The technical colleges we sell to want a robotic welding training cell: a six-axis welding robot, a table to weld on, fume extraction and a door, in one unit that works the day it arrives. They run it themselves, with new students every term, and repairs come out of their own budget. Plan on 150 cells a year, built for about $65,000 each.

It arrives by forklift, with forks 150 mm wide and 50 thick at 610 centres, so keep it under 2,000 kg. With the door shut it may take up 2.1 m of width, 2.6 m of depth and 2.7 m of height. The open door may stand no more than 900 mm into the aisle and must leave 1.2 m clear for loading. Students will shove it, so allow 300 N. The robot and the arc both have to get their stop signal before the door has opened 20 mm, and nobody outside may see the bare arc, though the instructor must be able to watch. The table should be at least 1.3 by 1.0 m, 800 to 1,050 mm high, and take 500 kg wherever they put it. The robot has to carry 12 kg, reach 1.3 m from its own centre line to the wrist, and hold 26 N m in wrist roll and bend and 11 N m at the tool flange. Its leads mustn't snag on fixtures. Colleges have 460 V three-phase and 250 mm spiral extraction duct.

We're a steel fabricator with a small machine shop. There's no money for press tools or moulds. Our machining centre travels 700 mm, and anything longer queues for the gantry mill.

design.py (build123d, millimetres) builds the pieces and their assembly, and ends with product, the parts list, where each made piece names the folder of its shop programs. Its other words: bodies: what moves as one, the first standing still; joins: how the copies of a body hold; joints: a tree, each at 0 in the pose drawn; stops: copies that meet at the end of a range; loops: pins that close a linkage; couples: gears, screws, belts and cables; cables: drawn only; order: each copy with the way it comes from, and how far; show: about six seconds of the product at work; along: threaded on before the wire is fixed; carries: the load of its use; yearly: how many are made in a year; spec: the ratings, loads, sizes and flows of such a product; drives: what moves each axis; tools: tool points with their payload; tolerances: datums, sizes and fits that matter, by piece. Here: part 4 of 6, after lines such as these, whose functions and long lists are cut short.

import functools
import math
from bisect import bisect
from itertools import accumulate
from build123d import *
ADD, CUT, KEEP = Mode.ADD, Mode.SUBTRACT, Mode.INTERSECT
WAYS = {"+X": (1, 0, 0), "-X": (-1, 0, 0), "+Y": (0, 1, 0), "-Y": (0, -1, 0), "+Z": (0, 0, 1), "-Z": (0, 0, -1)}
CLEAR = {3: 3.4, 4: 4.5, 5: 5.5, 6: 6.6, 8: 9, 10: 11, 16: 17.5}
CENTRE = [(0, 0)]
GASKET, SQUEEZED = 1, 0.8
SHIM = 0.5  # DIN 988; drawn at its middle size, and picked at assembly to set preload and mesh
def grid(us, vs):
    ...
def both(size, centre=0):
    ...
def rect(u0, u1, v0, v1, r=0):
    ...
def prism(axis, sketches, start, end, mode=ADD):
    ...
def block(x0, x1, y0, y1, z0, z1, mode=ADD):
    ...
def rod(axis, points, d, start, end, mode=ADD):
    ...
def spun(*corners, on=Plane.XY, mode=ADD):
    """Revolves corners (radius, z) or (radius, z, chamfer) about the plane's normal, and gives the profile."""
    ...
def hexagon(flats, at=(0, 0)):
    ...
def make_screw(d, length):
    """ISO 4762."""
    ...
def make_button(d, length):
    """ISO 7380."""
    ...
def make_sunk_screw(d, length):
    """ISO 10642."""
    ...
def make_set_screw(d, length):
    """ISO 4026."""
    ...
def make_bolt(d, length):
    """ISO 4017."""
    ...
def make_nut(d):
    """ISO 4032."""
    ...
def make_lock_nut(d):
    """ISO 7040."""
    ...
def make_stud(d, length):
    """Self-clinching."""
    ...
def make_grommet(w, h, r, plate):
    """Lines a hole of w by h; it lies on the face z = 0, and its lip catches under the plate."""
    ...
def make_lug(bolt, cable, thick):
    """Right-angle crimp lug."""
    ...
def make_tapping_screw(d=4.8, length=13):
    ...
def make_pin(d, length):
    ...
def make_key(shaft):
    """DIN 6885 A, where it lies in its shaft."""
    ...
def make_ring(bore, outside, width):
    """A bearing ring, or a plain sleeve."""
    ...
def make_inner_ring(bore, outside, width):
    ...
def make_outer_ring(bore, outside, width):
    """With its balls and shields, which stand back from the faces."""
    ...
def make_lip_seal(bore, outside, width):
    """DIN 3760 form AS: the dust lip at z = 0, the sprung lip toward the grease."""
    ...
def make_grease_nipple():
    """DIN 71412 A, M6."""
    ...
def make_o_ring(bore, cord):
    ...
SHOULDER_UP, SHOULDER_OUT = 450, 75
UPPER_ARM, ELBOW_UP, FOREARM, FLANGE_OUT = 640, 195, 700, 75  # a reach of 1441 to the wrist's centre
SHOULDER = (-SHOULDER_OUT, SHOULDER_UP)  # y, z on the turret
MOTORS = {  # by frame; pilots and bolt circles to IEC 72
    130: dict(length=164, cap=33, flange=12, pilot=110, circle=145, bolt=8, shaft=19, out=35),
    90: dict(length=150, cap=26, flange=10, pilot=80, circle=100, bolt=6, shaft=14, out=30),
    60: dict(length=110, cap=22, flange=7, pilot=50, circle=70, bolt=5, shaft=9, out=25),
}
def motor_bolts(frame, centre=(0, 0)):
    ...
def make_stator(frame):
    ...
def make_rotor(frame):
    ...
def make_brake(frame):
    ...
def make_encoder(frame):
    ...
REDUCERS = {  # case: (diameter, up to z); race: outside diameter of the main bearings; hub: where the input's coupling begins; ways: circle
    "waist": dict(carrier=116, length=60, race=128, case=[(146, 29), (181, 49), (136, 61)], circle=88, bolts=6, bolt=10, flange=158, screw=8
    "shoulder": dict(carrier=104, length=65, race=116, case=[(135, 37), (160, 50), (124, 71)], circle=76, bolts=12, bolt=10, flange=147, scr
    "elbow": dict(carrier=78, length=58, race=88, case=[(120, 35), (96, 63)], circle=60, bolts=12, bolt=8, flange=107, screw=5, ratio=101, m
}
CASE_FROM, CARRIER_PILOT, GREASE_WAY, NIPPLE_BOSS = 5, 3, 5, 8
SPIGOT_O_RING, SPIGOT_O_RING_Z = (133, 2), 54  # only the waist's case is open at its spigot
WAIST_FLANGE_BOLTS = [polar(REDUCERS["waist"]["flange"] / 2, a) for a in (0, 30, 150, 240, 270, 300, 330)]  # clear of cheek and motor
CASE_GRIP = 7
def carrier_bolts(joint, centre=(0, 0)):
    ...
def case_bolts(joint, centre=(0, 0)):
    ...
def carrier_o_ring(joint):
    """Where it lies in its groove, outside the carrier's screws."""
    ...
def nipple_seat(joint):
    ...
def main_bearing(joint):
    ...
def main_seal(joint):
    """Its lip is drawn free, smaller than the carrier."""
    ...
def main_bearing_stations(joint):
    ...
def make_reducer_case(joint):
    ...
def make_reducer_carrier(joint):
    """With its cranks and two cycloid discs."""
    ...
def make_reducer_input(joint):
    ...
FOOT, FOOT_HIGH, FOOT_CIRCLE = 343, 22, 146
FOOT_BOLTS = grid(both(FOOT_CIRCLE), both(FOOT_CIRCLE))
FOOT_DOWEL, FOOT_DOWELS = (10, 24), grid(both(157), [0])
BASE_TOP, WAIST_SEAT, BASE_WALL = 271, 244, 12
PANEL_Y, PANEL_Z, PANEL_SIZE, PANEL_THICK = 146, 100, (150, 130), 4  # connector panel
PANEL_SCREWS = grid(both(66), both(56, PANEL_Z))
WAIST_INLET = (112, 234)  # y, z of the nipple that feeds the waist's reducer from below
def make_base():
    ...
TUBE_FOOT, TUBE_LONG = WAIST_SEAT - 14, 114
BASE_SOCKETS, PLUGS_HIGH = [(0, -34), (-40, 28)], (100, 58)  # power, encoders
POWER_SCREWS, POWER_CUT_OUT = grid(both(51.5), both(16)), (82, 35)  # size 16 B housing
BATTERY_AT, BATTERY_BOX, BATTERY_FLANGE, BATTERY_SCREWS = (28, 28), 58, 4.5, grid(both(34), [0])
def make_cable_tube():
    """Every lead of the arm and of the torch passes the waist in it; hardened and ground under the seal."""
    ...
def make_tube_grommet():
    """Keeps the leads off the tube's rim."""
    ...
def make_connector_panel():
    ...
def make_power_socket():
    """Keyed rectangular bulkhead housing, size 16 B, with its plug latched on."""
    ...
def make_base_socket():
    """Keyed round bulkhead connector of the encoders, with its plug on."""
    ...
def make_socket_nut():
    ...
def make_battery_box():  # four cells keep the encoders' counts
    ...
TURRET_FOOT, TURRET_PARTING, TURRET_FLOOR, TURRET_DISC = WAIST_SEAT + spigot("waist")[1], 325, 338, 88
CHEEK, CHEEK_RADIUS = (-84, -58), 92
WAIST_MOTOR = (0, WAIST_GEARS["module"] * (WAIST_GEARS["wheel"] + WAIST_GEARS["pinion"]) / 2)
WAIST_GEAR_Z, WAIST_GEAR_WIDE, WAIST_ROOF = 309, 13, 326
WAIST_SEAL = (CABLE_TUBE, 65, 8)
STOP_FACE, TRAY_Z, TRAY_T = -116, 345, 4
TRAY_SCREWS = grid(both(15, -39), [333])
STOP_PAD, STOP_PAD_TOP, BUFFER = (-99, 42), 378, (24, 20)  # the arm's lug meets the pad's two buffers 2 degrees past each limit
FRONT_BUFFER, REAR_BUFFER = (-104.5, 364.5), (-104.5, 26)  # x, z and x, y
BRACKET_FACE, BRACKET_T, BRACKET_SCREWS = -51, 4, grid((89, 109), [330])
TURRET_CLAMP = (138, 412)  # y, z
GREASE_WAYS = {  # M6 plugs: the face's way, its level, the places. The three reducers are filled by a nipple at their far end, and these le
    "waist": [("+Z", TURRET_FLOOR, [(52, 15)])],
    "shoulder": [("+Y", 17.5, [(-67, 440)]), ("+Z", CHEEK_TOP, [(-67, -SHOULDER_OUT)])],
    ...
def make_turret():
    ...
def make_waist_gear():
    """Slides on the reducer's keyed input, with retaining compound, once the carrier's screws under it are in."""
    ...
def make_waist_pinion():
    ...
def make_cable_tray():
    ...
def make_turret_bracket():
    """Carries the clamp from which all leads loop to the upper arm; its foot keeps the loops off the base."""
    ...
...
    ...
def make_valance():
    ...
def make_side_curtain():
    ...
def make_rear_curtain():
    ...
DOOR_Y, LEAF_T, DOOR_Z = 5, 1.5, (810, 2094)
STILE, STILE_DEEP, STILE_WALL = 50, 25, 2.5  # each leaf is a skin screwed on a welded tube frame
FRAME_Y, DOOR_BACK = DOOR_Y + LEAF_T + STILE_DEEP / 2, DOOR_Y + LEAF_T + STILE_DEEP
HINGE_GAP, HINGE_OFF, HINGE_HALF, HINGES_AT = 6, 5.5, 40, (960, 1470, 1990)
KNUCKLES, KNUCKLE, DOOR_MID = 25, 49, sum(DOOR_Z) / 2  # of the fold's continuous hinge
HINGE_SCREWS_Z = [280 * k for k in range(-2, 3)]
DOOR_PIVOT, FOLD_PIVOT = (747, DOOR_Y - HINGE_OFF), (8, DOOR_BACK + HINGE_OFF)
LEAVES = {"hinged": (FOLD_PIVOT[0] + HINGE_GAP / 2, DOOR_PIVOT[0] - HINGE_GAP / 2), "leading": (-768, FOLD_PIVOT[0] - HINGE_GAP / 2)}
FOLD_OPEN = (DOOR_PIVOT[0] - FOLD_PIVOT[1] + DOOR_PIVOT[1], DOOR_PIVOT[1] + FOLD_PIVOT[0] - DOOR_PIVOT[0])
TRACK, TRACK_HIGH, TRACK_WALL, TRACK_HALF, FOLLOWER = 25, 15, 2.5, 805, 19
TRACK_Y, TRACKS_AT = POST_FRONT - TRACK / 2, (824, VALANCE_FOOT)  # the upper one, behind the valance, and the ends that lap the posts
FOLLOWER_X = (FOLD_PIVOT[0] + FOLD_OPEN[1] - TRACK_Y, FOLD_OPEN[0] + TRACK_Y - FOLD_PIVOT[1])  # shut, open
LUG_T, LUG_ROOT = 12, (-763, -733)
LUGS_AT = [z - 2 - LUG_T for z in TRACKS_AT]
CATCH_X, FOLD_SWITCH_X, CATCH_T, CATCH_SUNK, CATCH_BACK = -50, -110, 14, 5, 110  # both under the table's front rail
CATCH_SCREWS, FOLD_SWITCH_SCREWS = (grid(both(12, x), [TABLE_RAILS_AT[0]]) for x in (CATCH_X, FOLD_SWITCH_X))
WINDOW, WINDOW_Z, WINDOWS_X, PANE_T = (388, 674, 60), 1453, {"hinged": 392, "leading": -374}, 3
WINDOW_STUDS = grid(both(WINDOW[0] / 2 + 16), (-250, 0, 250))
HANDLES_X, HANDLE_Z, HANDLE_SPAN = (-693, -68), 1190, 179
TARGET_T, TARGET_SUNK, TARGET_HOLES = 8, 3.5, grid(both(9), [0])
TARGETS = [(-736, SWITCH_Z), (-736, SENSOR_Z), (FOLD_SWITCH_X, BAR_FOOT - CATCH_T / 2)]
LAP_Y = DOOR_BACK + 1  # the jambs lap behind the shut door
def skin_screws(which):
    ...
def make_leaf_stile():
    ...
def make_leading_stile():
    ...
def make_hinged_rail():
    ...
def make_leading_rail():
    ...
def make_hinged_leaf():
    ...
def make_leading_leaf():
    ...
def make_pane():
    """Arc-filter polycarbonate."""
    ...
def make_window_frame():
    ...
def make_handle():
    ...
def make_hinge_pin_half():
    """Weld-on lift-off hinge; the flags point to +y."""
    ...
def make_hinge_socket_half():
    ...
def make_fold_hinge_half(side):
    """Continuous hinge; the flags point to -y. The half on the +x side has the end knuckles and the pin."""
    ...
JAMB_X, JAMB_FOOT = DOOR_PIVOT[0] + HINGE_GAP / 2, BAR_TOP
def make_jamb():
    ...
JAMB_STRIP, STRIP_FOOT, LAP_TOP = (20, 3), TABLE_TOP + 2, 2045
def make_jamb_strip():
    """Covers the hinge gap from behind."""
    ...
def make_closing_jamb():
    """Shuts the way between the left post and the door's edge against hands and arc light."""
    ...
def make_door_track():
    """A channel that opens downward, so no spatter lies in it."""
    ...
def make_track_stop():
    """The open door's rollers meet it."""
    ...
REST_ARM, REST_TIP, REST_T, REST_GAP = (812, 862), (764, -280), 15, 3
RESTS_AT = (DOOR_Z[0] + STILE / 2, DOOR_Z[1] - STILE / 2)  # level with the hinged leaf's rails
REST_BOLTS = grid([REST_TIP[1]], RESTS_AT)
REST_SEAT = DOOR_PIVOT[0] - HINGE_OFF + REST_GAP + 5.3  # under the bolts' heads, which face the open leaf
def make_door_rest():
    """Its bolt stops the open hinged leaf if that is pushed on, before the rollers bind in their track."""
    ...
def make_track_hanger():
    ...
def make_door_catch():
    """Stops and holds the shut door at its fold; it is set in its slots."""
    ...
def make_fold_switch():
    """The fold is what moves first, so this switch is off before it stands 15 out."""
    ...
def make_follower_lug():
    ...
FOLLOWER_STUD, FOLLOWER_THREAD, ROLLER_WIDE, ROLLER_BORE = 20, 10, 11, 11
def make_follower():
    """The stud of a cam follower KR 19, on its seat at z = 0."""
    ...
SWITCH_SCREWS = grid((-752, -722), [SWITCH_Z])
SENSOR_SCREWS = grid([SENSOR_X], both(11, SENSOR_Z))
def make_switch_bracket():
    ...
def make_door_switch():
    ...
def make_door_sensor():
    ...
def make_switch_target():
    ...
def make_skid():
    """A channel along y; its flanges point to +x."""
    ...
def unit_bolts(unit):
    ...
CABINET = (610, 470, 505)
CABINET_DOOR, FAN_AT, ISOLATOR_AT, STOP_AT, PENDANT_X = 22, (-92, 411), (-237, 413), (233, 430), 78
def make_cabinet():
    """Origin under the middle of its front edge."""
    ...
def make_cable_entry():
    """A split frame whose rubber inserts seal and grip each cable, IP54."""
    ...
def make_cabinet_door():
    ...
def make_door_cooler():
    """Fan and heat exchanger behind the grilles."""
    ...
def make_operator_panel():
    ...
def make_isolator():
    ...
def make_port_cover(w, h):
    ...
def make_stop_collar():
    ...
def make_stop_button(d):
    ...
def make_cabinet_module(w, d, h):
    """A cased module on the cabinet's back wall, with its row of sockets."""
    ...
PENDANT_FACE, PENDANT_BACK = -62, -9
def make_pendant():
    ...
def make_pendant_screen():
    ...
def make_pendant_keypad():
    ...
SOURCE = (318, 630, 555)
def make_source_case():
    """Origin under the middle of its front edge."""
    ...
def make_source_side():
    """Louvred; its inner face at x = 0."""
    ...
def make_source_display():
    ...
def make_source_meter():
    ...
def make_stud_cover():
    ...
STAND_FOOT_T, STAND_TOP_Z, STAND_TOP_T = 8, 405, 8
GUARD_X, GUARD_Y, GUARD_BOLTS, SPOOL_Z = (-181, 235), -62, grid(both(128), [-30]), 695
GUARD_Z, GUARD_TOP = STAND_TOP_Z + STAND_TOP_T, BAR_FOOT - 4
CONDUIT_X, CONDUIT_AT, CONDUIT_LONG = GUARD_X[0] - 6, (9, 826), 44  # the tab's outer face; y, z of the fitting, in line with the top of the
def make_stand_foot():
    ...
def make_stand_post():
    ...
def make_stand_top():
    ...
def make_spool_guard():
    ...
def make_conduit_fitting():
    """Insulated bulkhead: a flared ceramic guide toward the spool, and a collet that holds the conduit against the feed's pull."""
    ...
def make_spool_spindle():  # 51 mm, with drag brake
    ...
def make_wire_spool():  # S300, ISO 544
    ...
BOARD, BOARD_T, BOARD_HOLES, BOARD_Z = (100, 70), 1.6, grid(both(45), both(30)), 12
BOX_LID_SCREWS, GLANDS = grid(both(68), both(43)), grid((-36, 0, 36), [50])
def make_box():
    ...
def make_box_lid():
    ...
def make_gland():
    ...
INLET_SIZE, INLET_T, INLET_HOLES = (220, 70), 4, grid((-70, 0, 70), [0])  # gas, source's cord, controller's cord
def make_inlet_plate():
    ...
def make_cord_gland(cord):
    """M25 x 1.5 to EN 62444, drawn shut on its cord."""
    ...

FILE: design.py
def make_gas_inlet():
    """Bulkhead fitting: 5/8-18 socket to CGA 032 outside, hose tail inside."""
    with BuildPart() as part:
        prism("Z", hexagon(30), 0, 18)
        spun((0, -30), (4, -30), (4, -11), (12.5, -11), (12.5, 0), (0, 0))
        rod("Z", CENTRE, 15.9, 5, 18, CUT)
        rod("Z", CENTRE, 5, -30, 5, CUT)
    return part.part


def make_safety_relay():  # on its mounting plate
    with BuildPart() as part:
        block(*both(BOARD[0] / 2), *both(BOARD[1] / 2), 0, BOARD_T)
        prism("Z", rect(-40, 40, -22, 22, 1), BOARD_T, 44)  # terminals
        prism("Z", rect(-40, 40, -14, 14, 1), 44, 70)
        rod("Z", BOARD_HOLES, CLEAR[3], 0, BOARD_T, CUT)
    return part.part


def make_terminal_strip():
    with BuildPart() as part:
        block(*both(BOARD[0] / 2), *both(BOARD[1] / 2), 0, BOARD_T)
        prism("Z", [rect(x - 7, x + 7, -22, 22, 1) for x in range(-32, 33, 16)], BOARD_T, 42)
        rod("Z", BOARD_HOLES, CLEAR[3], 0, BOARD_T, CUT)
    return part.part


# ======================================================================== frames and places

def frame(origin, z, x):
    return Plane(origin, x_dir=x, z_dir=z).location


X, Y, Z = (1, 0, 0), (0, 1, 0), (0, 0, 1)
LEFT, FRONT, DOWN = (-1, 0, 0), (0, -1, 0), (0, 0, -1)
WORLD, OVER = Location(), Rot(0, 180, 0)
ROBOT = Pos(0, ROBOT_Y, ROBOT_Z)
ARM = ROBOT * frame((0, *SHOULDER), LEFT, Z)
ROLL = ROBOT * frame((0, -SHOULDER_OUT, SHOULDER_UP + UPPER_ARM + ELBOW_UP), FRONT, X)
WRIST = ROLL * Pos(0, 0, FOREARM)
BEND = WRIST * OUTWARD.location
TOOL = WRIST * Pos(0, 0, FLANGE_OUT)
REDUCER_AT = {"waist": ROBOT * Pos(0, 0, WAIST_SEAT), "shoulder": ARM * Pos(0, 0, CARRIER_SEAT["shoulder"]), "elbow": ARM * Pos(*ELBOW_AXIS, CARRIER_SEAT["elbow"])}
MOTOR_AT = {
    "waist": ROBOT * frame((*WAIST_MOTOR, TURRET_FLOOR), DOWN, Y),
    "shoulder": ROBOT * frame((CHEEK[1], *SHOULDER), LEFT, FRONT),
    "elbow": ROLL * frame((ELBOW_SIDES[1], *ELBOW_AT), LEFT, DOWN),
    "roll": ROLL * Pos(*ROLL_MOTOR, ROLL_BACK - ROLL_COVER),
    "bend": WRIST * Pos(*WRIST_MOTORS[0], PLATE_BACK),
    "flange": WRIST * Pos(*WRIST_MOTORS[1], PLATE_BACK),
}
MOTOR_FRAME = {"waist": 90, "shoulder": 130, "elbow": 90, "roll": 60, "bend": 60, "flange": 60}
MESH_LINES = [math.degrees(math.atan2(m[1] - s[1], m[0] - s[0])) for m, s in zip(WRIST_MOTORS, WRIST_SHAFTS)]  # from shaft to motor
ROTOR_TURN = {"waist": 0, "shoulder": 0, "elbow": 0, "roll": ROLL_SLANT + 180 + 180 / MOTOR_PINION, "bend": MESH_LINES[0] + 180 + 180 / MOTOR_PINION, "flange": MESH_LINES[1] + 180 + 180 / MOTOR_PINION}
ROTOR_AT = {joint: at * Rot(0, 0, ROTOR_TURN[joint]) for joint, at in MOTOR_AT.items()}
SHAFTS_AT = [WRIST * Pos(*s, 0) * Rot(0, 0, line) for s, line in zip(WRIST_SHAFTS, MESH_LINES)]
LAY = ROLL * Pos(*LAYSHAFT, 0) * Rot(0, 0, ROLL_SLANT)
PANEL = ROBOT * frame((0, PANEL_Y, PANEL_Z), Y, LEFT)
HATCH = ROLL * frame((HATCH_X, 0, HATCH_Z), LEFT, FRONT)
CLAMPS_AT = [ARM * frame(at, X, Y) for at in CLAMP_SEATS]
TURRET_CLAMP_X = BRACKET_FACE - BRACKET_T - CLAMP_CAP  # its parting
TURRET_CAPS_AT = [ROBOT * frame((TURRET_CLAMP_X - side * CLAMP_SPLIT, *TURRET_CLAMP), (0, -side, 0), (side, 0, 0)) for side in (1, -1)]
ROLL_BLOCK_AT = ROLL * Pos(*ROLL_BLOCK, ROLL_BACK - ROLL_COVER)
HINGED = Pos(*DOOR_PIVOT) * Rot(0, 0, 90) * Pos(-DOOR_PIVOT[0], -DOOR_PIVOT[1])
LEADING = Pos(*FOLD_OPEN) * Rot(0, 0, -90) * Pos(-FOLD_PIVOT[0], -FOLD_PIVOT[1])
WINDOWS_AT = [leaf_at * frame((WINDOWS_X[which], DOOR_Y, WINDOW_Z), Y, X) for leaf_at, which in ((HINGED, "hinged"), (LEADING, "leading"))]
LEAF_AT = {"hinged": HINGED, "leading": LEADING}
TARGETS_AT = [LEADING * frame((x, DOOR_BACK, z), Y, X) for x, z in TARGETS]
FOLLOWERS_AT = [LEADING * Pos(FOLLOWER_X[0], TRACK_Y, z + LUG_T) for z in LUGS_AT]
CONTROLLER, SOURCE_AT = (Pos(x, y, FLOOR + SKID_HIGH) for x, y, _ in EQUIPMENT.values())
PENDANT = CONTROLLER * Pos(PENDANT_X, 0, 0)
STAND = Pos(*SPOOL_AT)
SPOOL = STAND * frame((0, GUARD_Y + 3, SPOOL_Z), Y, X)
BOXES = [Pos(*at, FLOOR) for at in BOXES_AT]
WORK_LUG, EARTH_LUG = Pos(*WORK_STUD, BAR_TOP) * OVER, Pos(*EARTH_AT, FLOOR + EARTH_WASHER[2])
INLET = frame((140, DEPTH - 60, FLOOR + INLET_SIZE[1] / 2), Y, X)
APRON_Z, HOOD_MID = BAR_TOP + DECK_T, DEPTH / 2
STRUT_BACKS = grid(both(STRUT_X), [y - STANCHION / 2 - 2.5 for y in STRUTS_AT])
REAR_WALL_Y = POSTS_AT[1] + RAIL / 2
RAIL_ENDS = [frame((x, y, RAIL_Z), Y, X) for y, x in grid((0, DEPTH - CAP_T), both(HALF - RAIL / 2))]
BRACE_LONG = round(BRACE_REACH * math.sqrt(2))


def on(at, way, level, points):
    """Places on the face of frame at that looks toward way; their z is that way."""
    k = "XYZ".index(way[1])
    return [at * frame((*p[:k], level, *p[k:]), WAYS[way], Y if k == 0 else X) for p in points]


def brace_place(x, toward):
    """From a table leg up to the bar that runs that way."""
    reach, t = BRACE_LONG / math.sqrt(2), Vector(toward)
    start = Vector(x, LEG_Y, BAR_FOOT - reach + BAR / math.sqrt(2)) + t * (BAR / 2)
    return frame(start, t + Vector(Z), t - Vector(Z))


def stile_places(which):
    """A leaf's left stile, and its right one, which is turned end for end."""
    (x0, x1), at = LEAVES[which], LEAF_AT[which]
    return at * Pos(x0 + STILE / 2, FRAME_Y, DOOR_Z[0]), at * Pos(x1 - STILE / 2, FRAME_Y, DOOR_Z[1]) * OVER


def rail_places(which):
    """A leaf's bottom and top rail."""
    (x0, x1), at = LEAVES[which], LEAF_AT[which]
    return at * frame((x0 + STILE, FRAME_Y, DOOR_Z[0] + STILE / 2), X, Z), at * frame((x1 - STILE, FRAME_Y, DOOR_Z[1] - STILE / 2), LEFT, DOWN)


def motor_screws(joint):
    size = MOTOR_FRAME[joint]
    return on(MOTOR_AT[joint], "-Z", -MOTORS[size]["flange"], motor_bolts(size))


def bearing_stations(at, stations):
    return [at * Pos(0, 0, z) for z in stations]


INLETS_AT = on(INLET, "+Z", INLET_T, INLET_HOLES)
PEDESTAL_GLANDS_AT = {name: on(Pos(0, ROBOT_Y), way, WAYS[way][1] * PEDESTAL / 2, [(x, PEDESTAL_GLAND_Z)])[0] for name, (way, x) in PEDESTAL_GLANDS.items()}
(CONDUIT,) = on(STAND, "-X", CONDUIT_X, [CONDUIT_AT])

NIPPLES_AT = on(ROBOT, "+Y", WAIST_INLET[0], [(0, WAIST_INLET[1])]) + [REDUCER_AT[joint] * Pos(0, 0, nipple_seat(joint)) for joint in ("shoulder", "elbow")]
SPRINGS_AT = [ROLL * Rot(0, 0, 90 * k) * frame((SPRING_CIRCLE / 2, -SPRING_FITTED / 2, RING_GEAR_Z + RING_GEAR_WIDE), Y, X) for k in range(4)]
SMALL_BEARINGS = bearing_stations(LAY, LAYSHAFT_BEARINGS_AT)
PINION_BEARINGS = [p for at in SHAFTS_AT for p in bearing_stations(at, SHAFT_BEARINGS_AT)]

if __name__ == "__main__":
    assembly = Compound(children=[
        *[frame((x, CAP_T, RAIL_Z), Y, LEFT) * make_side_rail() for x in both(HALF - RAIL / 2)],  # Side rail
        *[frame((x, 0, RAIL_Z), Y, LEFT) * make_fork_tube() for x in both(FORK_AT)],  # Fork tube
        *[frame((x, y, RAIL_Z), X, Y) * make_outer_cross_rail() for x, y in grid((-INSIDE, FORK_AT + FORK_WIDE / 2), CROSS_RAILS_AT)],  # Outer cross rail
        *[frame((FORK_WIDE / 2 - FORK_AT, y, RAIL_Z), X, Y) * make_inner_cross_rail() for y in INNER_RAILS_AT],  # Inner cross rail
        *[p * make_end_cap() for p in RAIL_ENDS + on(WORLD, "+Z", POST_TOP - CAP_T, grid(both(HALF - RAIL / 2), POSTS_AT))],  # End cap
        *[Pos(0, y, 0) * Rot(0, 0, 90 - 90 * x) * make_foot() for x, y in grid((-1, 1), (FOOT_LONG / 2, DEPTH - FOOT_LONG / 2))],  # Foot
        *[Pos(0, y, 0) * make_centre_pad() for y in INNER_RAILS_AT],  # Centre pad
        *[Pos(x * LEVELLER_X, y - 25 * x, 80) * make_bolt(20, 80) for x, y in grid((-1, 1), (FOOT_LONG / 2, DEPTH - FOOT_LONG / 2))],  # Levelling bolt
        *[Pos(x * LEVELLER_X, y - 25 * x, FOOT_T) * make_nut(20) for x, y in grid((-1, 1), (FOOT_LONG / 2, DEPTH - FOOT_LONG / 2))],  # Levelling nut
        Pos(0, 0, DECK_Z) * make_left_deck(),  # Left deck-1
        Pos(0, 0, DECK_Z) * make_right_deck(),  # Right deck-1
        *[Pos(x, y, DECK_Z) * Rot(0, 0, 90 * (x < 0)) * make_corner_post() for x, y in grid(both(HALF - RAIL / 2), POSTS_AT)],  # Corner post
        *[Pos(x, MID_POST[1], FLOOR + POST_FOOT_T) * make_mid_post() for x in both(MID_POST[0])],  # Mid post
        *[Pos(x, MID_POST[1], FLOOR) * make_post_foot() for x in both(MID_POST[0])],  # Post foot
        *[p * make_stud(6, 25) for p in on(WORLD, "+Z", DECK_Z, POST_STUDS)],  # Post stud
        *[p * make_ring(6.4, 12, 1.6) for p in on(WORLD, "+Z", FLOOR + POST_FOOT_T, POST_STUDS)],  # Post washer
        *[p * make_lock_nut(6) for p in on(WORLD, "+Z", FLOOR + POST_FOOT_T + 1.6, POST_STUDS)],  # Post nut
        Pos(0, ROBOT_Y, DECK_Z) * make_pedestal_foot(),  # Pedestal foot-1
        Pos(0, ROBOT_Y, DECK_Z + PEDESTAL_FOOT_T) * make_pedestal(),  # Pedestal-1
        PEDESTAL_GLANDS_AT["weld"] * make_cord_gland(WELD_LEAD),  # Weld lead gland-1
        *[PEDESTAL_GLANDS_AT[name] * make_cord_gland(8) for name in ("feed", "gas")],  # Hose gland
        PEDESTAL_GLANDS_AT["wire"] * make_cord_gland(10),  # Conduit gland-1
        Pos(0, ROBOT_Y, ROBOT_Z - PEDESTAL_TOP_T) * make_pedestal_top(),  # Pedestal top-1
        *[p * make_pin(*FOOT_DOWEL) for p in on(ROBOT, "+Z", -FOOT_DOWEL[1] / 2, FOOT_DOWELS)],  # Foot dowel
        *[frame((-INSIDE, y, BAR_Z), X, Y) * make_table_rail() for y in TABLE_RAILS_AT],  # Table rail
        *[frame((BAR - INSIDE, y, BAR_Z), X, Y) * make_table_bearer() for y in (LEG_Y, REAR_BEARER_Y)],  # Table bearer
        *[frame((x, TABLE_RAILS_AT[0] + BAR / 2, BAR_Z), Y, X) * make_table_side() for x in both(INSIDE - BAR / 2)],  # Table side
        *[frame((x, TABLE_RAILS_AT[0] + BAR / 2, BAR_Z), Y, X) * make_stringer() for x in STRINGERS_AT],  # Stringer
        *[frame((x, LEG_Y + BAR / 2, BAR_Z), Y, X) * make_apron_stringer() for x in both(APRON_STRINGER_X)],  # Apron stringer
        *[frame((x, APRON_BEARER_Y, BAR_Z), X, Y) * make_apron_bearer() for x in (BAR - INSIDE, APRON_STRINGER_X + BAR / 2)],  # Apron bearer
        *[Pos(x, LEG_Y, FLOOR) * make_table_leg() for x in both(LEG_X)],  # Table leg
        *[brace_place(x, way) * make_brace() for x, way in ((-LEG_X, X), (LEG_X, LEFT), (-LEG_X, FRONT), (LEG_X, FRONT))],  # Brace
        Pos(0, 0, BAR_TOP) * make_table_plate(),  # Table plate-1
        *[p * make_sunk_screw(6, 20) for p in on(WORLD, "+Z", TABLE_TOP, TABLE_SCREWS)],  # Table screw
        WORK_LUG * make_lug(8, WELD_LEAD, WORK_LUG_T),  # Work lug-1
        WORK_LUG * Pos(0, 0, WORK_LUG_T) * make_bolt(8, 12),  # Work lead bolt-1
        EARTH_LUG * make_lug(5, 6, 1),  # Earth lug-1
        EARTH_LUG * Pos(0, 0, 1) * make_screw(5, 10),  # Earth screw-1
        *[p * make_ring(*EARTH_WASHER) for p in [Pos(*EARTH_AT, FLOOR)] + [p for at in BOXES for p in on(at, "+Z", 3, BOX_SCREWS)]],  # Earth washer
        *[Pos(x, y, SILL_Z + SILL_T) * make_grommet(SILL_HOLE, SILL_HOLE, SILL_HOLE / 2, SILL_T) for x, y in grid(both(INSIDE + 25), both(sum(POSTS_AT) / 2 - DOWNWAY_Y, sum(POSTS_AT) / 2))],  # Sill grommet
        INLET * make_inlet_plate(),  # Inlet plate-1
        INLETS_AT[0] * make_gas_inlet(),  # Gas inlet-1
        INLETS_AT[1] * make_cord_gland(16),  # Source cord gland-1
        INLETS_AT[2] * make_cord_gland(10),  # Controller cord gland-1
        *[p * make_socket_nut() for p in on(INLET, "-Z", 0, INLET_HOLES)],  # Inlet nut
        Pos(0, 0, BAR_TOP) * make_rear_apron(),  # Rear apron-1
        *[p * make_screw(6, 12) for p in on(WORLD, "+Z", APRON_Z, APRON_SCREWS)],  # Apron screw
        Pos(0, 0, APRON_Z) * make_service_lid(),  # Service lid-1
        Pos(0, 0, APRON_Z) * make_dress_guard(),  # Dress guard-1
        *[p * make_button(5, 8) for p in on(WORLD, "+Z", APRON_Z + 2, LID_SCREWS) + on(WORLD, "+Z", APRON_Z + 3, DRESS_SCREWS)],  # Lid screw
        Pos(*POINTER_AT, TABLE_TOP) * make_pointer_block(),  # Pointer block-1
        Pos(*POINTER_AT, TABLE_TOP + POINTER_BLOCK[1]) * make_pointer(),  # Pointer-1
        *[p * make_button(6, 35) for p in on(Pos(*POINTER_AT), "+Z", TABLE_TOP + POINTER_BLOCK[1], POINTER_SCREWS)],  # Pointer screw
        *[Pos(x, sum(POSTS_AT) / 2, SILL_Z) * Rot(0, 0, 180 * (x < 0)) * make_wall_sill() for x in both(INSIDE)],  # Wall sill
        *[Pos(x, sum(POSTS_AT) / 2) * Rot(0, 0, -math.copysign(90, x)) * make_side_wall() for x in both(HALF)],  # Side wall
        Pos(0, REAR_WALL_Y) * make_rear_wall(),  # Rear wall-1
        *[p * make_button(5, 8) for p in on(WORLD, "-X", -HALF - WALL_T, grid(POSTS_AT, WALL_SCREWS_Z)) + on(WORLD, "+X", HALF + WALL_T, grid(POSTS_AT, WALL_SCREWS_Z)) + on(WORLD, "+Y", REAR_WALL_Y + WALL_T, grid(both(HALF - RAIL / 2), WALL_SCREWS_Z))],  # Wall screw
        *[Pos(x, y, BAR_TOP) * make_stanchion() for x, y in grid(both(STRUT_X), STRUTS_AT)],  # Stanchion
        *[Pos(x, y, STRUT_FOOT) * make_strut() for x, y in STRUT_BACKS],  # Strut
        *[frame((x, y + 2.5, z), Y, X) * make_stanchion_sleeve() for x, y in STRUT_BACKS for z in STRUT_BOLTS_Z],  # Stanchion sleeve
        *[frame((x, y, z), FRONT, X) * make_ring(*SLOT_WASHER) for x, y in STRUT_BACKS for z in STRUT_BOLTS_Z],  # Strut washer
        *[frame((x, y - SLOT_WASHER[2], z), FRONT, X) * make_bolt(8, 50) for x, y in STRUT_BACKS for z in STRUT_BOLTS_Z],  # Strut bolt
        *[frame((x, y + 2.5 + STANCHION, z), Y, X) * make_lock_nut(8) for x, y in STRUT_BACKS for z in STRUT_BOLTS_Z],  # Strut nut
        *[frame((x, y - BEAM, BEAM_Z), FRONT, X) * make_bolt(8, 60) for x, y in STRUT_BACKS],  # Beam bolt
        *[frame((x, y, BEAM_Z), FRONT, X) * make_beam_sleeve() for x, y in STRUT_BACKS],  # Beam sleeve
        *[frame((x, y + 2.5, BEAM_Z), Y, X) * make_ring(*SLOT_WASHER) for x, y in STRUT_BACKS],  # Beam washer
        *[frame((x, y + 2.5 + SLOT_WASHER[2], BEAM_Z), Y, X) * make_lock_nut(8) for x, y in STRUT_BACKS],  # Beam nut
        *[Pos(0, y, HOOD_Z) * Rot(0, 0, 180 * (y > 0)) * make_end_fascia() for y in (0, DEPTH)],  # End fascia
        *[Pos(x, HOOD_MID, HOOD_Z) * Rot(0, 0, math.copysign(90, x)) * make_side_fascia() for x in both(HOOD_HALF)],  # Side fascia
        *[frame((WALL_T - HOOD_HALF, y - BEAM / 2, BEAM_Z), X, Y) * make_hood_beam() for _, y in STRUT_BACKS[:2]],  # Hood beam
        *[frame((WALL_T - HOOD_HALF, y, ROOF_Z - BEAM / 2), X, Y) * make_roof_bearer() for y in ROOF_BEARERS_AT],  # Roof bearer
        Pos(0, 0, ROOF_Z) * make_front_roof(),  # Front roof-1
        Pos(0, 0, ROOF_Z) * make_rear_roof(),  # Rear roof-1
        Pos(0, DUCT_Y, ROOF_Z + WALL_T) * make_duct_collar(),  # Duct collar-1
        Pos(0, DUCT_Y - 60, ROOF_Z) * OVER * make_baffle(),  # Baffle-1
        Pos(0, VALANCE_Y, HOOD_Z) * make_valance(),  # Valance-1
        *[Pos(x, HOOD_MID, HOOD_Z) * Rot(0, 0, -math.copysign(90, x)) * make_side_curtain() for x in both(CURTAIN_X)],  # Side curtain
        Pos(0, DEPTH - VALANCE_Y, HOOD_Z) * Rot(0, 0, 180) * make_rear_curtain(),  # Rear curtain-1
        *[p * make_tapping_screw() for p in on(WORLD, "-Z", HOOD_Z - WALL_T, grid(CURTAIN_SCREWS_X, (VALANCE_Y + 14, DEPTH - VALANCE_Y - 14)) + grid(both(CURTAIN_X + 14), [HOOD_MID + y for y in CURTAIN_SCREWS_Y]))],  # Curtain screw
        Pos((JAMB_X + INSIDE) / 2, DOOR_Y + 60, JAMB_FOOT) * make_jamb(),  # Jamb-1
        Pos(JAMB_X - JAMB_STRIP[0] / 2, LAP_Y + JAMB_STRIP[1] / 2, STRIP_FOOT) * make_jamb_strip(),  # Jamb strip-1
        WORLD * make_closing_jamb(),  # Closing jamb-1
        *[frame((-TRACK_HALF, TRACK_Y, z + TRACK_HIGH), X, FRONT) * make_door_track() for z in TRACKS_AT],  # Door track
        *[Pos(FOLLOWER_X[1] + FOLLOWER / 2, TRACK_Y, z + TRACK_HIGH - TRACK_WALL) * make_track_stop() for z in TRACKS_AT],  # Track stop
        *[Pos(0, 0, z) * make_door_rest() for z in RESTS_AT],  # Door rest
        *[p * make_nut(8) for p in on(WORLD, "-X", REST_TIP[0], REST_BOLTS)],  # Rest nut
        *[p * make_bolt(8, 30) for p in on(WORLD, "-X", REST_SEAT, REST_BOLTS)],  # Rest bolt
        frame((0, POST_FRONT, BAR_FOOT - STANCHION / 2), Y, X) * make_track_hanger(),  # Track hanger-1
        Pos(0, 0, BAR_FOOT - CATCH_T) * make_door_catch(),  # Door catch-1
        Pos(0, 0, BAR_FOOT - CATCH_T) * make_fold_switch(),  # Fold switch-1
        *[p * make_screw(4, 16) for p in on(WORLD, "-Z", BAR_FOOT - CATCH_T + CATCH_SUNK, CATCH_SCREWS + FOLD_SWITCH_SCREWS)],  # Catch screw
        *[p * make_leaf_stile() for p in (*stile_places("hinged"), stile_places("leading")[1])],  # Leaf stile
        stile_places("leading")[0] * make_leading_stile(),  # Leading stile-1
        *[p * make_hinged_rail() for p in rail_places("hinged")],  # Hinged rail
        *[p * make_leading_rail() for p in rail_places("leading")],  # Leading rail
        *[p * make_button(4, 8) for which, at in LEAF_AT.items() for p in on(at, "-Y", DOOR_Y, skin_screws(which))],  # Skin screw
        HINGED * make_hinged_leaf(),  # Hinged leaf-1
        LEADING * make_leading_leaf(),  # Leading leaf-1
        *[Pos(*DOOR_PIVOT, z) * make_hinge_pin_half() for z in HINGES_AT],  # Jamb hinge pin
        *[HINGED * Pos(*DOOR_PIVOT, z) * make_hinge_socket_half() for z in HINGES_AT],  # Jamb hinge socket
        HINGED * Pos(*FOLD_PIVOT, DOOR_MID) * make_fold_hinge_half(1),  # Fold hinge pin-1
        LEADING * Pos(*FOLD_PIVOT, DOOR_MID) * make_fold_hinge_half(-1),  # Fold hinge socket-1
        *[p * make_sunk_screw(4, 8) for at, way in ((HINGED, "-X"), (LEADING, "+X")) for p in on(at * Pos(0, FRAME_Y, DOOR_MID), way, FOLD_PIVOT[0], grid([0], HINGE_SCREWS_Z))],  # Hinge screw
        *[at * Pos(0, 0, LEAF_T) * make_pane() for at in WINDOWS_AT],  # Pane
        *[at * Pos(0, 0, LEAF_T + PANE_T) * make_window_frame() for at in WINDOWS_AT],  # Window frame
        *[p * make_stud(4, 12) for at in WINDOWS_AT for p in on(at, "+Z", 0, WINDOW_STUDS)],  # Window stud
        *[p * make_nut(4) for at in WINDOWS_AT for p in on(at, "+Z", 2 * LEAF_T + PANE_T, WINDOW_STUDS)],  # Window nut
        *[LEADING * frame((x, DOOR_Y, HANDLE_Z), FRONT, Z) * make_handle() for x in HANDLES_X],  # Handle
        *[p * make_button(6, 10) for p in on(LEADING, "+Y", DOOR_Y + LEAF_T, grid(HANDLES_X, both(HANDLE_SPAN / 2, HANDLE_Z)))],  # Handle screw
        *[LEADING * Pos(0, 0, z) * make_follower_lug() for z in LUGS_AT],  # Follower lug
        *[at * make_follower() for at in FOLLOWERS_AT],  # Follower
        *[at * Pos(0, 0, 0.6) * make_ring(ROLLER_BORE, FOLLOWER, ROLLER_WIDE) for at in FOLLOWERS_AT],  # Follower roller
        *[at * Pos(0, 0, -LUG_T) * OVER * make_nut(8) for at in FOLLOWERS_AT],  # Follower nut
        *[at * make_switch_target() for at in TARGETS_AT],  # Switch target
        *[p * make_button(4, 8) for at in TARGETS_AT for p in on(at, "+Z", TARGET_T - TARGET_SUNK, TARGET_HOLES)],  # Target screw
        WORLD * make_switch_bracket(),  # Switch bracket-1
        WORLD * make_door_switch(),  # Door switch-1
        WORLD * make_door_sensor(),  # Door sensor-1
        *[p * make_screw(4, 10) for p in on(WORLD, "-Y", POST_FRONT - 6, SWITCH_SCREWS + SENSOR_SCREWS)],  # Switch screw
        *[Pos(x, SKID_Y, FLOOR) * Rot(0, 0, 90 - 90 * way) * make_skid() for x, way in skid_lines()],  # Skid
        *[p * make_stud(6, 20) for p in on(WORLD, "+Z", DECK_Z, DECK_STUDS)],  # Skid stud
        *[p * make_ring(6.4, 12, 1.6) for p in on(WORLD, "+Z", FLOOR + SKID_T, DECK_STUDS)],  # Skid washer
        *[p * make_lock_nut(6) for p in on(WORLD, "+Z", FLOOR + SKID_T + 1.6, DECK_STUDS)],  # Skid nut
        *[p * make_screw(8, 16) for at, unit in ((CONTROLLER, "controller"), (SOURCE_AT, "source")) for p in on(at, "-Z", -SKID_T, unit_bolts(unit))],  # Unit screw
        CONTROLLER * make_cabinet(),  # Controller cabinet-1
        CONTROLLER * make_cabinet_door(),  # Controller door-1
        CONTROLLER * make_cable_entry(),  # Cable entry-1
        CONTROLLER * make_door_cooler(),  # Controller cooler-1
        CONTROLLER * make_operator_panel(),  # Operator panel-1
        CONTROLLER * make_isolator(),  # Isolator-1
        CONTROLLER * Pos(-230, 0, 189) * make_port_cover(84, 76),  # Large port cover-1
        CONTROLLER * Pos(238, 0, 359) * make_port_cover(39, 39),  # Small port cover-1
        on(CONTROLLER, "-Y", -2, [STOP_AT])[0] * make_stop_collar(),  # Stop collar-1
        on(CONTROLLER, "-Y", -7, [STOP_AT])[0] * make_stop_button(40),  # Stop button-1
        CONTROLLER * Pos(90, CABINET[1] - 2, 200) * make_cabinet_module(380, 150, 280),  # Servo amplifier-1
        CONTROLLER * Pos(-170, CABINET[1] - 2, 200) * make_cabinet_module(110, 190, 280),  # Main board-1
        CONTROLLER * Pos(215, CABINET[1] - 2, 30) * make_cabinet_module(150, 120, 150),  # Stop unit-1
        CONTROLLER * Pos(-215, CABINET[1] - 2, 20) * make_cabinet_module(160, 240, 165),  # Transformer-1
        PENDANT * make_pendant(),  # Pendant-1
        PENDANT * Pos(0, PENDANT_FACE, 0) * make_pendant_screen(),  # Pendant screen-1
        PENDANT * Pos(0, PENDANT_FACE, 0) * make_pendant_keypad(),  # Pendant keypad-1
        on(PENDANT, "-Y", PENDANT_FACE, [(72, 350)])[0] * make_stop_button(28),  # Pendant stop-1
        SOURCE_AT * make_source_case(),  # Welding source-1
        *[SOURCE_AT * Pos(x, SOURCE[1] / 2, 0) * Rot(0, 0, 180 * (x < 0)) * make_source_side() for x in both(SOURCE[0] / 2 - 3)],  # Source side
        SOURCE_AT * make_source_display(),  # Source display-1
        *[SOURCE_AT * Pos(x, 12, 465) * make_source_meter() for x in both(38)],  # Source meter
        *[SOURCE_AT * Pos(x, 70, 118) * make_stud_cover() for x in (-76, 6)],  # Output stud cover
        STAND * Pos(0, 0, FLOOR) * make_stand_foot(),  # Stand foot-1
        STAND * Pos(0, 0, FLOOR + STAND_FOOT_T) * make_stand_post(),  # Stand post-1
        STAND * Pos(0, 0, STAND_TOP_Z) * make_stand_top(),  # Stand top-1
        STAND * make_spool_guard(),  # Spool guard-1
        *[p * make_screw(5, 14) for p in on(STAND, "+Z", FLOOR + STAND_FOOT_T, SPOOL_FOOT_BOLTS)],  # Stand screw
        *[p * make_screw(8, 16) for p in on(SPOOL, "-Z", -3, grid(both(18), [0]))],  # Spool screw
        *[p * make_screw(8, 12) for p in on(STAND, "+Z", GUARD_Z + 3, GUARD_BOLTS)],  # Guard screw
        CONDUIT * make_conduit_fitting(),  # Conduit fitting-1
        CONDUIT * Pos(0, 0, -3) * OVER * make_socket_nut(),  # Conduit nut-1
        SPOOL * make_spool_spindle(),  # Spool spindle-1
        SPOOL * make_wire_spool(),  # Wire spool-1
        *[at * make_box() for at in BOXES],  # Junction box
        *[p * make_screw(5, 10) for at in BOXES for p in on(at, "+Z", 3 + EARTH_WASHER[2], BOX_SCREWS)],  # Box screw
        *[at * Pos(0, 0, BOX_SIZE[2]) * make_box_lid() for at in BOXES],  # Box lid
        *[p * make_screw(4, 12) for at in BOXES for p in on(at, "+Z", BOX_SIZE[2] + 4, BOX_LID_SCREWS)],  # Box lid screw
        *[p * make_gland() for at in BOXES for p in on(at, "+Y", BOX_SIZE[1] / 2, GLANDS)],  # Gland
        BOXES[0] * Pos(0, 0, BOARD_Z) * make_safety_relay(),  # Safety relay-1
        BOXES[1] * Pos(0, 0, BOARD_Z) * make_terminal_strip(),  # Terminal strip-1
        *[p * make_screw(3, 8) for at in BOXES for p in on(at, "+Z", BOARD_Z + BOARD_T, BOARD_HOLES)],  # Board screw

        ROBOT * make_base(),  # Base-1
        *[p * make_screw(16, 45) for p in on(ROBOT, "+Z", FOOT_HIGH, FOOT_BOLTS)],  # Foot bolt
        ROBOT * Pos(0, 0, TUBE_FOOT) * make_cable_tube(),  # Cable tube-1
        PANEL * make_connector_panel(),  # Connector panel-1
        *[p * make_screw(5, 10) for p in on(ROBOT, "+Y", PANEL_Y + PANEL_THICK, PANEL_SCREWS)],  # Panel screw
        PANEL * Pos(*BASE_SOCKETS[0], PANEL_THICK) * make_power_socket(),  # Power socket-1
        *[p * make_screw(4, 8) for p in on(PANEL * Pos(*BASE_SOCKETS[0]), "+Z", PANEL_THICK + 4, POWER_SCREWS)],  # Socket screw
        PANEL * Pos(*BASE_SOCKETS[1], PANEL_THICK) * make_base_socket(),  # Base socket-1
        PANEL * Pos(*BASE_SOCKETS[1]) * OVER * make_socket_nut(),  # Socket nut-1
        PANEL * Pos(*BATTERY_AT, PANEL_THICK) * make_battery_box(),  # Battery box-1
        *[p * make_screw(4, 8) for p in on(PANEL * Pos(*BATTERY_AT), "+Z", PANEL_THICK + BATTERY_FLANGE, BATTERY_SCREWS)],  # Battery screw
        *[ROTOR_AT[j] * make_rotor(90) for j in ("waist", "elbow")],  # Rotor 90
        *[MOTOR_AT[j] * make_stator(90) for j in ("waist", "elbow")],  # Stator 90
        *[MOTOR_AT[j] * make_brake(90) for j in ("waist", "elbow")],  # Brake 90
        *[MOTOR_AT[j] * make_encoder(90) for j in ("waist", "elbow")],  # Encoder 90
        *[p * make_screw(6, 20) for j in ("waist", "elbow") for p in motor_screws(j)],  # Motor screw 90
        ROTOR_AT["shoulder"] * make_rotor(130),  # Rotor 130-1
        MOTOR_AT["shoulder"] * make_stator(130),  # Stator 130-1
        MOTOR_AT["shoulder"] * make_brake(130),  # Brake 130-1
        MOTOR_AT["shoulder"] * make_encoder(130),  # Encoder 130-1
        *[p * make_screw(8, 25) for p in motor_screws("shoulder")],  # Motor screw 130
        *[ROTOR_AT[j] * make_rotor(60) for j in ("roll", "bend", "flange")],  # Rotor 60
        *[MOTOR_AT[j] * make_stator(60) for j in ("roll", "bend", "flange")],  # Stator 60
        *[MOTOR_AT[j] * make_brake(60) for j in ("roll", "bend", "flange")],  # Brake 60
        *[MOTOR_AT[j] * make_encoder(60) for j in ("roll", "bend", "flange")],  # Encoder 60
        *[p * make_screw(5, 16) for j in ("roll", "bend", "flange") for p in motor_screws(j)],  # Motor screw 60

        REDUCER_AT["waist"] * make_reducer_case("waist"),  # Waist reducer case-1
        REDUCER_AT["waist"] * make_reducer_carrier("waist"),  # Waist reducer carrier-1
        REDUCER_AT["waist"] * Rot(0, 0, 90) * make_reducer_input("waist"),  # Waist reducer input-1
        *[p * make_ring(*main_bearing("waist")) for p in bearing_stations(REDUCER_AT["waist"], main_bearing_stations("waist"))],  # Waist main bearing
        REDUCER_AT["waist"] * Pos(0, 0, CASE_FROM) * make_lip_seal(*main_seal("waist")),  # Waist reducer seal-1
        REDUCER_AT["waist"] * carrier_o_ring("waist") * make_o_ring(*REDUCERS["waist"]["o_ring"]),  # Waist O-ring-1
        REDUCER_AT["waist"] * Pos(0, 0, SPIGOT_O_RING_Z) * make_o_ring(*SPIGOT_O_RING),  # Spigot O-ring-1
        *[at * make_grease_nipple() for at in NIPPLES_AT],  # Grease nipple
        *[p * make_screw(10, 65) for p in on(REDUCER_AT["waist"], "+Z", REDUCERS["waist"]["length"] - 11, carrier_bolts("waist"))],  # Waist carrier screw
        ROBOT * Pos(0, 0, WAIST_GEAR_Z) * Rot(0, 0, 90) * make_waist_gear(),  # Waist gear-1

        ROTOR_AT["waist"] * Pos(0, 0, MOTORS[90]["out"] - WAIST_GEAR_WIDE - 2) * make_waist_pinion(),  # Waist pinion-1
        ROBOT * make_turret(),  # Turret-1
        ROBOT * Pos(0, 0, WAIST_ROOF + WAIST_SEAL[2]) * OVER * make_lip_seal(*WAIST_SEAL),  # Cable tube seal-1
        *[p * make_screw(8, 60) for p in on(ROBOT, "+Z", TURRET_FLOOR, WAIST_FLANGE_BOLTS)],  # Turret screw
        *[p * Pos(0, 0, -1) * make_set_screw(6, 6) for at, room in zip((ROBOT, ROBOT, ROLL, ROLL, WRIST, WRIST), GREASE_WAYS.values()) for port in room for p in on(at, *port)],  # Grease plug
        ROBOT * Pos(0, 0, TUBE_FOOT + TUBE_LONG) * make_tube_grommet(),  # Tube grommet-1
        ROBOT * make_cable_tray(),  # Cable tray-1
        *[p * make_screw(6, 12) for p in on(ROBOT, "-X", STOP_FACE - TRAY_T, TRAY_SCREWS)],  # Tray screw
        *[p * make_buffer() for p in on(ROBOT, "-Y", STOP_PAD[0], [FRONT_BUFFER]) + on(ROBOT, "+Z", STOP_PAD_TOP, [REAR_BUFFER])],  # Shoulder buffer
        ROBOT * make_turret_bracket(),  # Turret bracket-1
        *[p * make_screw(6, 12) for p in on(ROBOT, "-X", BRACKET_FACE - BRACKET_T, BRACKET_SCREWS)],  # Turret bracket screw
        *[p * make_ring(6.4, 12, 1.6) for p in on(TURRET_CAPS_AT[1], "+X", CLAMP_SPLIT + CLAMP_CAP, CLAMP_BOLTS)],  # Turret clamp washer
        *[p * make_screw(6, 40) for p in on(TURRET_CAPS_AT[1], "+X", CLAMP_SPLIT + CLAMP_CAP + 1.6, CLAMP_BOLTS)],  # Turret clamp screw

        REDUCER_AT["shoulder"] * make_reducer_case("shoulder"),  # Shoulder reducer case-1
        REDUCER_AT["shoulder"] * make_reducer_carrier("shoulder"),  # Shoulder reducer carrier-1
        REDUCER_AT["shoulder"] * Rot(0, 0, -90) * make_reducer_input("shoulder"),  # Shoulder reducer input-1
        *[p * make_ring(*main_bearing("shoulder")) for p in bearing_stations(REDUCER_AT["shoulder"], main_bearing_stations("shoulder"))],  # Shoulder main bearing
        REDUCER_AT["shoulder"] * Pos(0, 0, CASE_FROM) * make_lip_seal(*main_seal("shoulder")),  # Shoulder reducer seal-1
        REDUCER_AT["shoulder"] * carrier_o_ring("shoulder") * make_o_ring(*REDUCERS["shoulder"]["o_ring"]),  # Shoulder O-ring-1
        *[p * make_screw(10, 25) for p in on(REDUCER_AT["shoulder"], "-Z", -9, carrier_bolts("shoulder"))],  # Shoulder carrier screw
        *[p * make_screw(6, 20) for p in on(ARM, "-Z", hub_face("shoulder") - CASE_GRIP, case_bolts("shoulder"))],  # Shoulder case screw
        ARM * make_upper_arm(),  # Upper arm-1
        *[at * make_harness_clamp() for at in CLAMPS_AT],  # Harness clamp
        *[at * make_clamp_cap() for at in CLAMPS_AT + TURRET_CAPS_AT],  # Clamp cap
        *[p * make_ring(6.4, 12, 1.6) for at in CLAMPS_AT for p in on(at, "+X", CLAMP_SPLIT + CLAMP_CAP, CLAMP_BOLTS) + on(at, "-X", CLAMP_FOOT, CLAMP_BOLTS)],  # Cap washer
        *[p * make_screw(6, 55) for at in CLAMPS_AT for p in on(at, "+X", CLAMP_SPLIT + CLAMP_CAP + 1.6, CLAMP_BOLTS)],  # Clamp bolt
        *[p * make_lock_nut(6) for at in CLAMPS_AT for p in on(at, "-X", CLAMP_FOOT - 1.6, CLAMP_BOLTS)],  # Clamp nut
        *[p * make_ring(6.4, 12, 1.6) for at in CLAMP_SEATS for p in on(ARM * Pos(*at), "+Z", 10, CLAMP_SCREWS)],  # Clamp washer
        *[p * make_screw(6, 25) for at in CLAMP_SEATS for p in on(ARM * Pos(*at), "+Z", 11.6, CLAMP_SCREWS)],  # Clamp screw
        *[ARM * Pos(*at) * OVER * make_arm_plate() for at in ARM_PLATES],  # Arm plate
        *[p * make_button(6, 16) for at in ARM_PLATES for p in on(ARM * Pos(*at), "-Z", -4, ARM_PLATE_SCREWS)],  # Arm plate screw
        ARM * make_top_bracket(),  # Top bracket-1
        ARM * make_edge_trim(),  # Edge trim-1
        *[p * make_screw(5, 12) for p in on(ARM, "+Z", TOP_BRACKET_Z + TOP_BRACKET_T, TOP_BRACKET_SCREWS)],  # Top bracket screw

        REDUCER_AT["elbow"] * make_reducer_case("elbow"),  # Elbow reducer case-1
        REDUCER_AT["elbow"] * make_reducer_carrier("elbow"),  # Elbow reducer carrier-1
        REDUCER_AT["elbow"] * Rot(0, 0, 90) * make_reducer_input("elbow"),  # Elbow reducer input-1
        *[p * make_ring(*main_bearing("elbow")) for p in bearing_stations(REDUCER_AT["elbow"], main_bearing_stations("elbow"))],  # Elbow main bearing
        REDUCER_AT["elbow"] * Pos(0, 0, CASE_FROM) * make_lip_seal(*main_seal("elbow")),  # Elbow reducer seal-1
        REDUCER_AT["elbow"] * carrier_o_ring("elbow") * make_o_ring(*REDUCERS["elbow"]["o_ring"]),  # Elbow O-ring-1
        *[p * make_screw(8, 30) for p in on(REDUCER_AT["elbow"], "-Z", -14, carrier_bolts("elbow"))],  # Elbow carrier screw
        *[p * make_screw(5, 20) for p in on(ARM, "-Z", hub_face("elbow") - CASE_GRIP, case_bolts("elbow", ELBOW_AXIS))],  # Elbow case screw
        ROLL * make_elbow_housing(),  # Elbow housing-1
        ROLL * make_motor_guard(),  # Motor guard-1
        ROLL * make_harness_cleat(),  # Harness cleat-1
        *[ROLL * Pos(SADDLE_X, 0, CLEAT_Z) * turn * make_cleat_saddle() for turn in (WORLD, OVER)],  # Cleat saddle
        *[p * make_ring(5.3, 10, 1) for p in on(ROLL, "-X", SADDLE_X - SADDLE_T, CLEAT_SCREWS)],  # Cleat washer
        *[p * make_screw(5, 35) for p in on(ROLL, "-X", SADDLE_X - SADDLE_T - 1, CLEAT_SCREWS)],  # Cleat screw
        *[p * make_screw(5, 12) for p in on(ROLL, "+X", ELBOW_SIDES[1] + GUARD_T, GUARD_SCREWS)],  # Elbow bracket screw
        on(ROLL, "-Y", ELBOW_FOOT, [ELBOW_DRAIN])[0] * make_drain_plug(),  # Drain plug-1
        ROLL * make_feeder_bracket(),  # Feeder bracket-1
        on(ROLL, "+Y", FEEDER_PAD + FEEDER_T, CENTRE)[0] * make_feeder_insulator(),  # Feeder insulator-1
        *[p * make_ring(6.4, 12, 1.6) for p in on(ROLL, "+Y", FEEDER_FOOT - INSULATOR_SUNK, FEEDER_SCREWS)],  # Insulator washer
        *[p * make_screw(6, 22) for p in on(ROLL, "+Y", FEEDER_FOOT - INSULATOR_SUNK + 1.6, FEEDER_SCREWS)],  # Feeder bracket screw
        ROLL * make_wire_drive(),  # Wire drive-1
        *[p * make_screw(6, 16) for p in on(ROLL, "+Y", FEEDER_FOOT + 4, FEEDER_FEET)],  # Wire drive screw
        ROLL * make_torch_conduit(),  # Torch conduit-1

        *[p * make_outer_ring(*ROLL_BEARING) for p in bearing_stations(ROLL, ROLL_BEARINGS_AT)],  # Roll bearing outer
        *[p * make_inner_ring(*ROLL_BEARING) for p in bearing_stations(ROLL, ROLL_BEARINGS_AT)],  # Roll bearing inner
        ROLL * Pos(0, 0, ROLL_BEARINGS_AT[0] + ROLL_BEARING[2]) * make_roll_spacer(),  # Roll spacer-1
        ROLL * Pos(0, 0, ROLL_FRONT) * make_roll_retainer(),  # Roll retainer-1
        ROLL * Pos(0, 0, ROLL_FRONT + RETAINER_THICK) * OVER * make_lip_seal(*ROLL_SEAL),  # Roll seal-1
        *[p * make_screw(5, 14) for p in on(ROLL, "+Z", ROLL_FRONT + RETAINER_THICK - 6, RETAINER_SCREWS)],  # Retainer screw
        ROLL * make_roll_spindle(),  # Roll spindle-1
        ROLL * Pos(0, 0, RING_GEAR_Z) * Rot(0, 0, SPLIT_TURN) * make_roll_gear(),  # Roll gear-1
        ROLL * Pos(0, 0, RING_GEAR_Z + RING_GEAR_WIDE) * Rot(0, 0, -SPLIT_TURN) * make_split_gear(),  # Split gear-1
        *[at * make_ring(SPLIT_SPRING[0] / 2, SPLIT_SPRING[0], SPRING_FITTED) for at in SPRINGS_AT],  # Split spring
        *[p * make_split_screw() for p in on(ROLL * Rot(0, 0, SPLIT_TURN), "+Z", RING_GEAR_Z + RING_GEAR_WIDE + SPLIT_WIDE + SPLIT_FLOAT - SPLIT_SHOULDER, SPLIT_SCREWS)],  # Split screw
        *[p * make_screw(4, 20) for p in on(ROLL, "-Z", RING_GEAR_Z, RING_GEAR_SCREWS)],  # Roll gear screw
        LAY * make_layshaft(),  # Layshaft-1
        LAY * Pos(0, 0, LAYSHAFT_BEARINGS_AT[0] - SHIM) * make_ring(*SHIMS["Layshaft shim"], SHIM),  # Layshaft shim-1
        LAY * Pos(0, 0, WHEEL_KEY_Z) * make_key(WHEEL_SEAT),  # Wheel key-1
        *[at * Pos(0, 0, SHAFT_KEY_Z) * make_key(SHAFT_GEAR_SEAT) for at in SHAFTS_AT],  # Shaft key
        LAY * Pos(0, 0, WHEEL_Z) * make_roll_wheel(),  # Roll wheel-1
        *[p * make_outer_ring(*SMALL_BEARING) for p in SMALL_BEARINGS],  # Shaft bearing outer
        *[p * make_inner_ring(*SMALL_BEARING) for p in SMALL_BEARINGS],  # Shaft bearing inner
        *[ROTOR_AT[j] * Pos(0, 0, MOTORS[60]["out"] - WHEEL_WIDE) * make_motor_pinion() for j in ("roll", "bend", "flange")],  # Motor pinion
        ROLL * make_roll_cover(),  # Roll cover-1
        ROLL * Pos(0, 0, ROLL_BACK - ROLL_COVER) * make_lip_seal(*TAIL_SEAL),  # Tail seal-1
        *[p * make_screw(5, 20) for p in on(ROLL, "-Z", ROLL_BACK - ROLL_COVER, ROLL_COVER_SCREWS)],  # Roll cover screw
        *[p * make_pin(DOWEL, DOWEL_LONG) for p in on(ROLL, "+Z", ROLL_BACK - DOWEL_LONG / 2, COVER_DOWELS)],  # Cover dowel
        ROLL_BLOCK_AT * make_junction_block(),  # Junction block-1
        *[p * make_screw(4, 12) for p in on(ROLL_BLOCK_AT, "-Z", -5, BLOCK_SCREWS)],  # Junction screw

        ROLL * make_forearm(),  # Forearm-1
        *[p * make_screw(6, 20) for p in on(ROLL, "-Z", SPINDLE_END - 10, SPINDLE_SCREWS)],  # Spindle screw
        HATCH * make_forearm_gasket(),  # Forearm gasket-1
        HATCH * Pos(0, 0, SQUEEZED) * make_forearm_cover(),  # Forearm cover-1
        *[p * make_screw(4, 10) for p in on(ROLL, "-X", HATCH_X - SQUEEZED - 2.5, HATCH_SCREWS)],  # Forearm cover screw
        *[p * make_pin(DOWEL, DOWEL_LONG) for p in on(ROLL, "+Z", FOREARM_END - DOWEL_LONG / 2, PLATE_DOWELS)],  # Plate dowel
        WRIST * make_motor_plate(),  # Motor plate-1
        *[p * make_screw(5, 20) for p in on(WRIST, "+Z", SUPPORT_BACK, PLATE_SCREWS)],  # Motor plate screw
        WRIST * make_wrist_support(),  # Wrist support-1
        *[p * make_screw(6, 16) for p in on(WRIST, "-Z", PLATE_BACK + 6.5, SUPPORT_SCREWS)],  # Support screw
        *[p * make_pin(DOWEL, DOWEL_LONG) for p in on(WRIST, "+Z", SUPPORT_BACK - DOWEL_LONG / 2, SUPPORT_DOWELS)],  # Support dowel
        SHAFTS_AT[0] * make_bend_pinion(),  # Bend hypoid pinion-1
        SHAFTS_AT[1] * make_flange_pinion(),  # Flange hypoid pinion-1
        *[p * make_outer_ring(*PINION_BEARING) for p in PINION_BEARINGS],  # Pinion bearing outer
        *[p * make_inner_ring(*PINION_BEARING) for p in PINION_BEARINGS],  # Pinion bearing inner
        *[at * Pos(0, 0, SHAFT_BEARINGS_AT[1] + PINION_BEARING[2]) * make_ring(*SHIMS["Pinion shim"], SHIM) for at in SHAFTS_AT],  # Pinion shim
        *[at * Pos(0, 0, SHAFT_BEARINGS_AT[0] + PINION_BEARING[2]) * make_shaft_spacer() for at in SHAFTS_AT],  # Shaft spacer
        *[at * Pos(0, 0, SHAFT_BEARINGS_AT[0] + PINION_BEARING[2]) * make_shaft_sleeve() for at in SHAFTS_AT],  # Shaft sleeve
